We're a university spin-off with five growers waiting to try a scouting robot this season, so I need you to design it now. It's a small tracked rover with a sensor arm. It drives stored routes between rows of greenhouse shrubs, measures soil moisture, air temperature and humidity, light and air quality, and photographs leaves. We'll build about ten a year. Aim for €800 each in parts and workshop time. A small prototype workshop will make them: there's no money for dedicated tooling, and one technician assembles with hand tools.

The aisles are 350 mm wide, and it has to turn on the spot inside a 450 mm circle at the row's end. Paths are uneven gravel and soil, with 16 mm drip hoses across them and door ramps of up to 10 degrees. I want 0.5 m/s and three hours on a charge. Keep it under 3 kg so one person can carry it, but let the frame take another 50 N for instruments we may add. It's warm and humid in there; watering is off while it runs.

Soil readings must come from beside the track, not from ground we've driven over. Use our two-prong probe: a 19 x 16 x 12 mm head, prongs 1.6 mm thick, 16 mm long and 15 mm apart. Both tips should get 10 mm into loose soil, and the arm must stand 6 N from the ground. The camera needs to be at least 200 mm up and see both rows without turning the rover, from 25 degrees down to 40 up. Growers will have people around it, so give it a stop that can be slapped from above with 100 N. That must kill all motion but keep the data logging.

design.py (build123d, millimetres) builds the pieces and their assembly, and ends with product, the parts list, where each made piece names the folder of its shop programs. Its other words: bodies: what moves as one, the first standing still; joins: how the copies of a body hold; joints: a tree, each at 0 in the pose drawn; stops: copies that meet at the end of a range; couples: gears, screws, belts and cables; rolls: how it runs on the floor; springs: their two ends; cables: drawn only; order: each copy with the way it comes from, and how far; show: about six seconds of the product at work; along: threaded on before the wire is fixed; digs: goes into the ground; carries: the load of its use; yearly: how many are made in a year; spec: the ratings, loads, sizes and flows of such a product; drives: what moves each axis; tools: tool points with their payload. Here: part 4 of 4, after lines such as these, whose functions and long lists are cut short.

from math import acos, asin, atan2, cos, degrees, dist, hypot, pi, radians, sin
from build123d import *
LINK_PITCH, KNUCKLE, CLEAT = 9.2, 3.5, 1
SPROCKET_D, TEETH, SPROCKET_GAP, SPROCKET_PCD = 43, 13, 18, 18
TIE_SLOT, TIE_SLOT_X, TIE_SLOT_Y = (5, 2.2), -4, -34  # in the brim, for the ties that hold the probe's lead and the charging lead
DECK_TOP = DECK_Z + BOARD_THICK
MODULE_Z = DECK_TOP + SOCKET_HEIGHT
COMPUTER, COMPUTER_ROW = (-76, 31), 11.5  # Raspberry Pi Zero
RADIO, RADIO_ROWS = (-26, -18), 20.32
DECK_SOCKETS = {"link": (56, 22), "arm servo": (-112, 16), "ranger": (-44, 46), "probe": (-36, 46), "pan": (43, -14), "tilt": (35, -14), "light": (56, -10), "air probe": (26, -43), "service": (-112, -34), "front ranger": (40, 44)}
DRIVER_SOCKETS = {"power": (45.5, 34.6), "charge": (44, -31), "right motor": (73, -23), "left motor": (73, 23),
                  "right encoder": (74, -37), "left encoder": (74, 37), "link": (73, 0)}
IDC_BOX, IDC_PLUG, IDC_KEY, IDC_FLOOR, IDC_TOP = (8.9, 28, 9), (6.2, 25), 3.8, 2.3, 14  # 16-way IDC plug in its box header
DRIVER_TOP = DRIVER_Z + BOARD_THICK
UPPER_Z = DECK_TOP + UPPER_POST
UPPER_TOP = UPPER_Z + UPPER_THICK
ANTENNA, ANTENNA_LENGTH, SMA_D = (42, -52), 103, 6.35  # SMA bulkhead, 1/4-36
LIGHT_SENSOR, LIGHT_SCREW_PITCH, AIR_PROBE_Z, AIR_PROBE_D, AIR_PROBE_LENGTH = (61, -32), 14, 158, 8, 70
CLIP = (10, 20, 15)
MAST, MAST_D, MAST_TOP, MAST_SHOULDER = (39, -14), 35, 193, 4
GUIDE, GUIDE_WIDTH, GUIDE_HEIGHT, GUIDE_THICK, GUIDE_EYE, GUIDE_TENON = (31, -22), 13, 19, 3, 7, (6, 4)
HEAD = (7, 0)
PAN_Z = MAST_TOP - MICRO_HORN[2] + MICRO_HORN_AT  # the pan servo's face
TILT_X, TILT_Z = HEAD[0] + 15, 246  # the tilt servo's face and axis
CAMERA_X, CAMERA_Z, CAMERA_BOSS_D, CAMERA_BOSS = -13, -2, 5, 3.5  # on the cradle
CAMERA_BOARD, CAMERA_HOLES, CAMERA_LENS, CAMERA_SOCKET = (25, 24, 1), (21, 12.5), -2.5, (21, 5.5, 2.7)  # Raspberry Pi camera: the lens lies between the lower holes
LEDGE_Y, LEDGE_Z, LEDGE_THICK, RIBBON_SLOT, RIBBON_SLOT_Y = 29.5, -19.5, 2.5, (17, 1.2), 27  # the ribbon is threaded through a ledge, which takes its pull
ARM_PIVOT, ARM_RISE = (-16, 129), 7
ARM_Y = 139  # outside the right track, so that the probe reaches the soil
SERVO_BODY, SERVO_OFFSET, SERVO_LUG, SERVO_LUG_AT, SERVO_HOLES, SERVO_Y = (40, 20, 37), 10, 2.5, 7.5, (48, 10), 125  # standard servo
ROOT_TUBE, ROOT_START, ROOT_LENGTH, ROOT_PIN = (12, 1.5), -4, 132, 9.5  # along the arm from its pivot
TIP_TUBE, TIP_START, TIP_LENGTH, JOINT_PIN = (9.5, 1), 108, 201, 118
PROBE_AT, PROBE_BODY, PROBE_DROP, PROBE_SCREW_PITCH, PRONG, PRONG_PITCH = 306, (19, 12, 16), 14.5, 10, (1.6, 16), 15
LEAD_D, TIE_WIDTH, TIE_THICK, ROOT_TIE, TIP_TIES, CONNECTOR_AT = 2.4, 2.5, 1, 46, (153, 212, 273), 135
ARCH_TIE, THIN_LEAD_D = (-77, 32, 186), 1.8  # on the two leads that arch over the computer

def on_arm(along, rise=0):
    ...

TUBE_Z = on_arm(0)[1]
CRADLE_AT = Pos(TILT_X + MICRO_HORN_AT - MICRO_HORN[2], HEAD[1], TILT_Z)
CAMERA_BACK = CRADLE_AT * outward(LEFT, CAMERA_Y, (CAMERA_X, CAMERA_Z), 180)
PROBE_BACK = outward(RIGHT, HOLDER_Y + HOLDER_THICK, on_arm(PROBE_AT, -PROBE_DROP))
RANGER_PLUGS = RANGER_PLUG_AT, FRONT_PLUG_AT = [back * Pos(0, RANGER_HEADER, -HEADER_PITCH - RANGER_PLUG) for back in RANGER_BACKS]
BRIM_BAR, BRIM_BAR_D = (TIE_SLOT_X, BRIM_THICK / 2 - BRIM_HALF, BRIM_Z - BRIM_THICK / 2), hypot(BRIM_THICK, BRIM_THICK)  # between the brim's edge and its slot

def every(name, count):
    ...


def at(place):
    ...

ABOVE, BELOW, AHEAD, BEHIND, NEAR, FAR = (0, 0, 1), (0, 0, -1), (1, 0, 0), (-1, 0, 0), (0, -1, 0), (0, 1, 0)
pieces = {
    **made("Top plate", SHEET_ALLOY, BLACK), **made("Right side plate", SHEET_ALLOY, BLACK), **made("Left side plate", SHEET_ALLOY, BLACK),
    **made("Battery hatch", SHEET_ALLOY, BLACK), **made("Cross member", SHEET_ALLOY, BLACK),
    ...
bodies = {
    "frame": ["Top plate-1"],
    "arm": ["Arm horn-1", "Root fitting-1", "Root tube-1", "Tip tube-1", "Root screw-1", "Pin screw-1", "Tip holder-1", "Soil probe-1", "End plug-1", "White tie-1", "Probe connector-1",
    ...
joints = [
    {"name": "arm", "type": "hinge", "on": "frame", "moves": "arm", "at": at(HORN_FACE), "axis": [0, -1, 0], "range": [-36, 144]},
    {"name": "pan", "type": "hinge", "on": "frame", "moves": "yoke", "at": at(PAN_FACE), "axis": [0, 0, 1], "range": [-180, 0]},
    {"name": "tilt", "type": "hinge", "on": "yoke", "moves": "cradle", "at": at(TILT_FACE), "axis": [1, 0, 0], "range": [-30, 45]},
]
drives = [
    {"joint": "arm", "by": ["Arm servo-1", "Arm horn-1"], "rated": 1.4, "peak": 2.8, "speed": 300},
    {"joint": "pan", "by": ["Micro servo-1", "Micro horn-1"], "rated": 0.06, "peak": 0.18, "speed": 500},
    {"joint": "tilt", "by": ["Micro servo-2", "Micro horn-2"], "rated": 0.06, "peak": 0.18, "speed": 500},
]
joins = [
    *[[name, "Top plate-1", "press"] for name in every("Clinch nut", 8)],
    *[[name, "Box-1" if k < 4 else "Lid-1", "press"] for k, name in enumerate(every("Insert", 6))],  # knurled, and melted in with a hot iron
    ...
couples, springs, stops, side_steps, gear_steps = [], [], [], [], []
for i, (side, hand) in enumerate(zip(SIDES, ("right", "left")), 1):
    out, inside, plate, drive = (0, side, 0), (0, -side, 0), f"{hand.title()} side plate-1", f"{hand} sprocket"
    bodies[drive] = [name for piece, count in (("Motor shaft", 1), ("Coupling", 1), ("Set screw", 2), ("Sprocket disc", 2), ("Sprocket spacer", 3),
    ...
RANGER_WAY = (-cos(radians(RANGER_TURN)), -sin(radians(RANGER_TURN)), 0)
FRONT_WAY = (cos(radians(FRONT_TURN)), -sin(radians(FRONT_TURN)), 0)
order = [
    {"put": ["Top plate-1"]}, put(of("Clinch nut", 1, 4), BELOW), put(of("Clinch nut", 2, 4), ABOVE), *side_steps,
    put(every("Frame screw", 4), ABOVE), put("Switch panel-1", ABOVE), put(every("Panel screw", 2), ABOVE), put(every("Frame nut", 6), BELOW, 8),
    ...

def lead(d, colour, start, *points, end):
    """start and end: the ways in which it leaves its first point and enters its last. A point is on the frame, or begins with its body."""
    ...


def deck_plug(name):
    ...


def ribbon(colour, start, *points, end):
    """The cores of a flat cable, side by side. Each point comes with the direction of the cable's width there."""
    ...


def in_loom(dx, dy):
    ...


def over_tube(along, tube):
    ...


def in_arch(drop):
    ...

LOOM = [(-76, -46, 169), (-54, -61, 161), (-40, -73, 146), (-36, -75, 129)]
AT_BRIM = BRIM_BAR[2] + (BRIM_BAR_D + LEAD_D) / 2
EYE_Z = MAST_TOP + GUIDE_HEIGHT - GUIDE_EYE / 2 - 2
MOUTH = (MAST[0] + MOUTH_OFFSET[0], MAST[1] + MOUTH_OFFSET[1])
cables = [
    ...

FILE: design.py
    lead(4, "#1c2440", ABOVE, (*DRIVER_SOCKETS["link"], DRIVER_TOP + IDC_TOP), (76, 6, 143), (72, 17, 153), (DECK_SOCKETS["link"][0] + IDC_PLUG[0] / 2, DECK_SOCKETS["link"][1], DECK_TOP + IDC_TOP - 2.5), end=BEHIND),
    lead(5.5, "black", (22, -17, -6), *LOOM, end=(0.1, 0, -1)),
    lead(1.8, "#e8e4d0", ABOVE, deck_plug("arm servo"), (-113, 2, 176), (-100, -24, 177), *in_loom(1, 0.5), (-31, -76, 113), (-20, -82, 112), (-16, -83, 124), (-16, -83, 139), (-16, -88, 147),
         (ARM_PIVOT[0], -93, ARM_PIVOT[1] + SERVO_OFFSET), end=BELOW),
    lead(THIN_LEAD_D, "#8fc8b0", ABOVE, deck_plug("ranger"), (-50, 41, 175), *in_arch(0), (-110, 24, 190), (-116, 4, 186), (-103, -22, 180), *in_loom(-1, 0.5), (-33, -73, 120), (-25, -73, 118), (-23, -78, 120),
         at(RANGER_PLUG_AT), end=RANGER_WAY),
    lead(LEAD_D, "#e8c8b8", ABOVE, deck_plug("probe"), (-46, 42, 173), *in_arch((THIN_LEAD_D + LEAD_D) / 2), (-108, 27, 186), (-113, 6, 189), (-101, -19, 184), *in_loom(0, -1), (-29, -73, 114), (-14, BRIM_BAR[1], AT_BRIM), (TIE_SLOT_X, BRIM_BAR[1], AT_BRIM), (8, -75, 113), (12, -93, 122),
         (24, -107, 134), (34, -120, 141), (18, -126, 147), ("arm", 2, -131, 150), ("arm", 12, -ARM_Y, 146),
         *[over_tube(x, ROOT_TUBE) for x in (ROOT_TIE, ROOT_TIE + 8, JOINT_PIN - 22)], ("arm", on_arm(JOINT_PIN)[0], 4.5 - ARM_Y, TUBE_Z + 6.5),
         *[over_tube(x, TIP_TUBE) for x in (CONNECTOR_AT + 8, *TIP_TIES)], ("arm", on_arm(PROBE_AT - 16)[0], -ARM_Y - 3, TUBE_Z + 7), ("arm", on_arm(PROBE_AT + 4)[0], -ARM_Y - 8, TUBE_Z + 3),
         ("arm", on_arm(PROBE_AT + 16)[0], -ARM_Y - 7, TUBE_Z - 9), ("arm", on_arm(PROBE_AT + PROBE_BODY[0] / 2)[0], -ARM_Y - 5, TUBE_Z - PROBE_DROP - 4), end=BEHIND),
    lead(1.8, "#e8e0a0", AHEAD, ("yoke", HEAD[0] + 5.9, 0, PAN_Z + 23), (40, 0, 213), (64, 0, 215), (76, -2, 208), (64, -7, 201), (49, -14, 203), (MOUTH[0] + 3, MOUTH[1] - 3, MAST_TOP - 2), (MAST[0] + 3, MAST[1] - 2, UPPER_Z), deck_plug("pan"), end=BELOW),
    lead(1.8, "#f09060", ABOVE, ("yoke", -2, 0, TILT_Z + 5.9), ("yoke", -7, -7, 259), ("yoke", -10, -15, 244), (-11, -24, 222), (0, -32, 212), (22, -33, 208),
         (GUIDE[0], GUIDE[1], EYE_Z), (38, -16, 203), (MOUTH[0] - 1, MOUTH[1] - 4, MAST_TOP - 2), (MAST[0] - 2, MAST[1] - 2, UPPER_Z), deck_plug("tilt"), end=BELOW),
    *ribbon("#9a969c", BELOW, (("cradle", *at(CAMERA_BACK * Pos(0, -CAMERA_BOARD[1] / 2, -CAMERA_SOCKET[2] / 2))), AHEAD),
            *[(("cradle", *at(CRADLE_AT * Pos(CAMERA_X, RIBBON_SLOT_Y, z))), AHEAD) for z in (LEDGE_Z + LEDGE_THICK, LEDGE_Z - 1)],
            ((12, 34, 206), (5, 1, 0)), ((15, 38, 185), (3, 1, 0)), ((24, 26, 176), (5, 2, 0)), ((31, 13, 188), (2, 1, 0)), ((34, 5, 203), (2, 1, 0)), ((38, -5, 207), (2, 1, 0)),
            ((MOUTH[0], MOUTH[1] + 1, MAST_TOP), (2, 1, 0)), ((MAST[0], MAST[1] + 2, UPPER_Z + 3), (3, 2, 0)), ((33, -4, 161), (1, 1, 0)), ((5, 24, 162), (1, 2, 0)), ((-40, 30, 162), (0, 1, 0)),
            ((-72, 38, 171), (0, 1, 1)), ((-97, 46, 175), (1, 1, 3)), ((-101, 65, 170), (1, 0, 3)), ((-86, 80, 162), (-1, -1, 1)), ((COMPUTER[0], COMPUTER[1] + 40, MODULE_Z + 5), BEHIND),
            ((COMPUTER[0], COMPUTER[1] + 32.5, MODULE_Z + 4.8), BEHIND), end=NEAR),
    lead(2.2, "#8fb0e8", ABOVE, (LIGHT_SENSOR[0] + 15, LIGHT_SENSOR[1], UPPER_TOP + 5.6), (81, -26, 184), (96, -12, 183), (90, -10, 167), (76, -10, 161), (62, -10, 160), deck_plug("light"), end=BELOW),
    lead(2, "black", BEHIND, (LIGHT_SENSOR[0] - CLIP[0] / 2 - 2, LIGHT_SENSOR[1], AIR_PROBE_Z), (42, -32, 160), (30, -37, 160), deck_plug("air probe"), end=BELOW),
    lead(THIN_LEAD_D, "#8fc8b0", ABOVE, deck_plug("front ranger"), (48, 46, 159), (62, 50, 157), (73, 55, 146), (75, 59, 129), at(FRONT_PLUG_AT), end=FRONT_WAY),
    lead(1.2, "black", BELOW, (*ANTENNA, UPPER_Z - 9), (40, -56, 150), (30, -57, 150), (12, -52, 157), (-6, -28, 163), (RADIO[0] + 12, RADIO[1], MODULE_Z + 5.7), end=BELOW),
]

product = {
    "name": "Tracked greenhouse rover with soil-probe arm",
    "yearly": 10,
    "pieces": pieces, "bodies": bodies, "joins": joins, "joints": joints, "stops": stops, "couples": couples, "springs": springs, "drives": drives,
    "cables": cables, "order": order,
    "rolls": {"along": [1, 0, 0], "wheels": []},
    "tools": [{"on": "Soil probe-1", "at": at(PROBE_BACK * Pos(0, -PROBE_BODY[2] / 2 - PRONG[1], PROBE_BODY[1] / 2)), "payload_kg": 0.03}],
    "digs": ["Soil probe-1", *every("Prong", 2)],
    "carries": [{"on": ["Top plate-1"], "newtons": 50}],
    "show": [{"move": {"arm": -22, "pan": -120, "tilt": -30}, "seconds": 1.2}, {"move": {"arm": 90, "pan": -90, "tilt": 0}, "seconds": 1},
             {"move": {"roll": 2 * TEETH * LINK_PITCH, "right sprocket": 720, "left sprocket": 720}, "seconds": 1.5},
             {"move": {"pan": -175, "tilt": 35}, "seconds": 1}, {"move": {"arm": 0, "pan": 0, "tilt": 0}, "seconds": 1.5}],
    "spec": {"grams": 2500, "volts": 11.1, "watts": 15.5, "run_hours": 3,
             "loads": [{"on": "Soil probe-1", "newtons": 6, "way": list(ABOVE)}, {"on": "Stop button-1", "newtons": 100, "way": list(BELOW)}]},
}
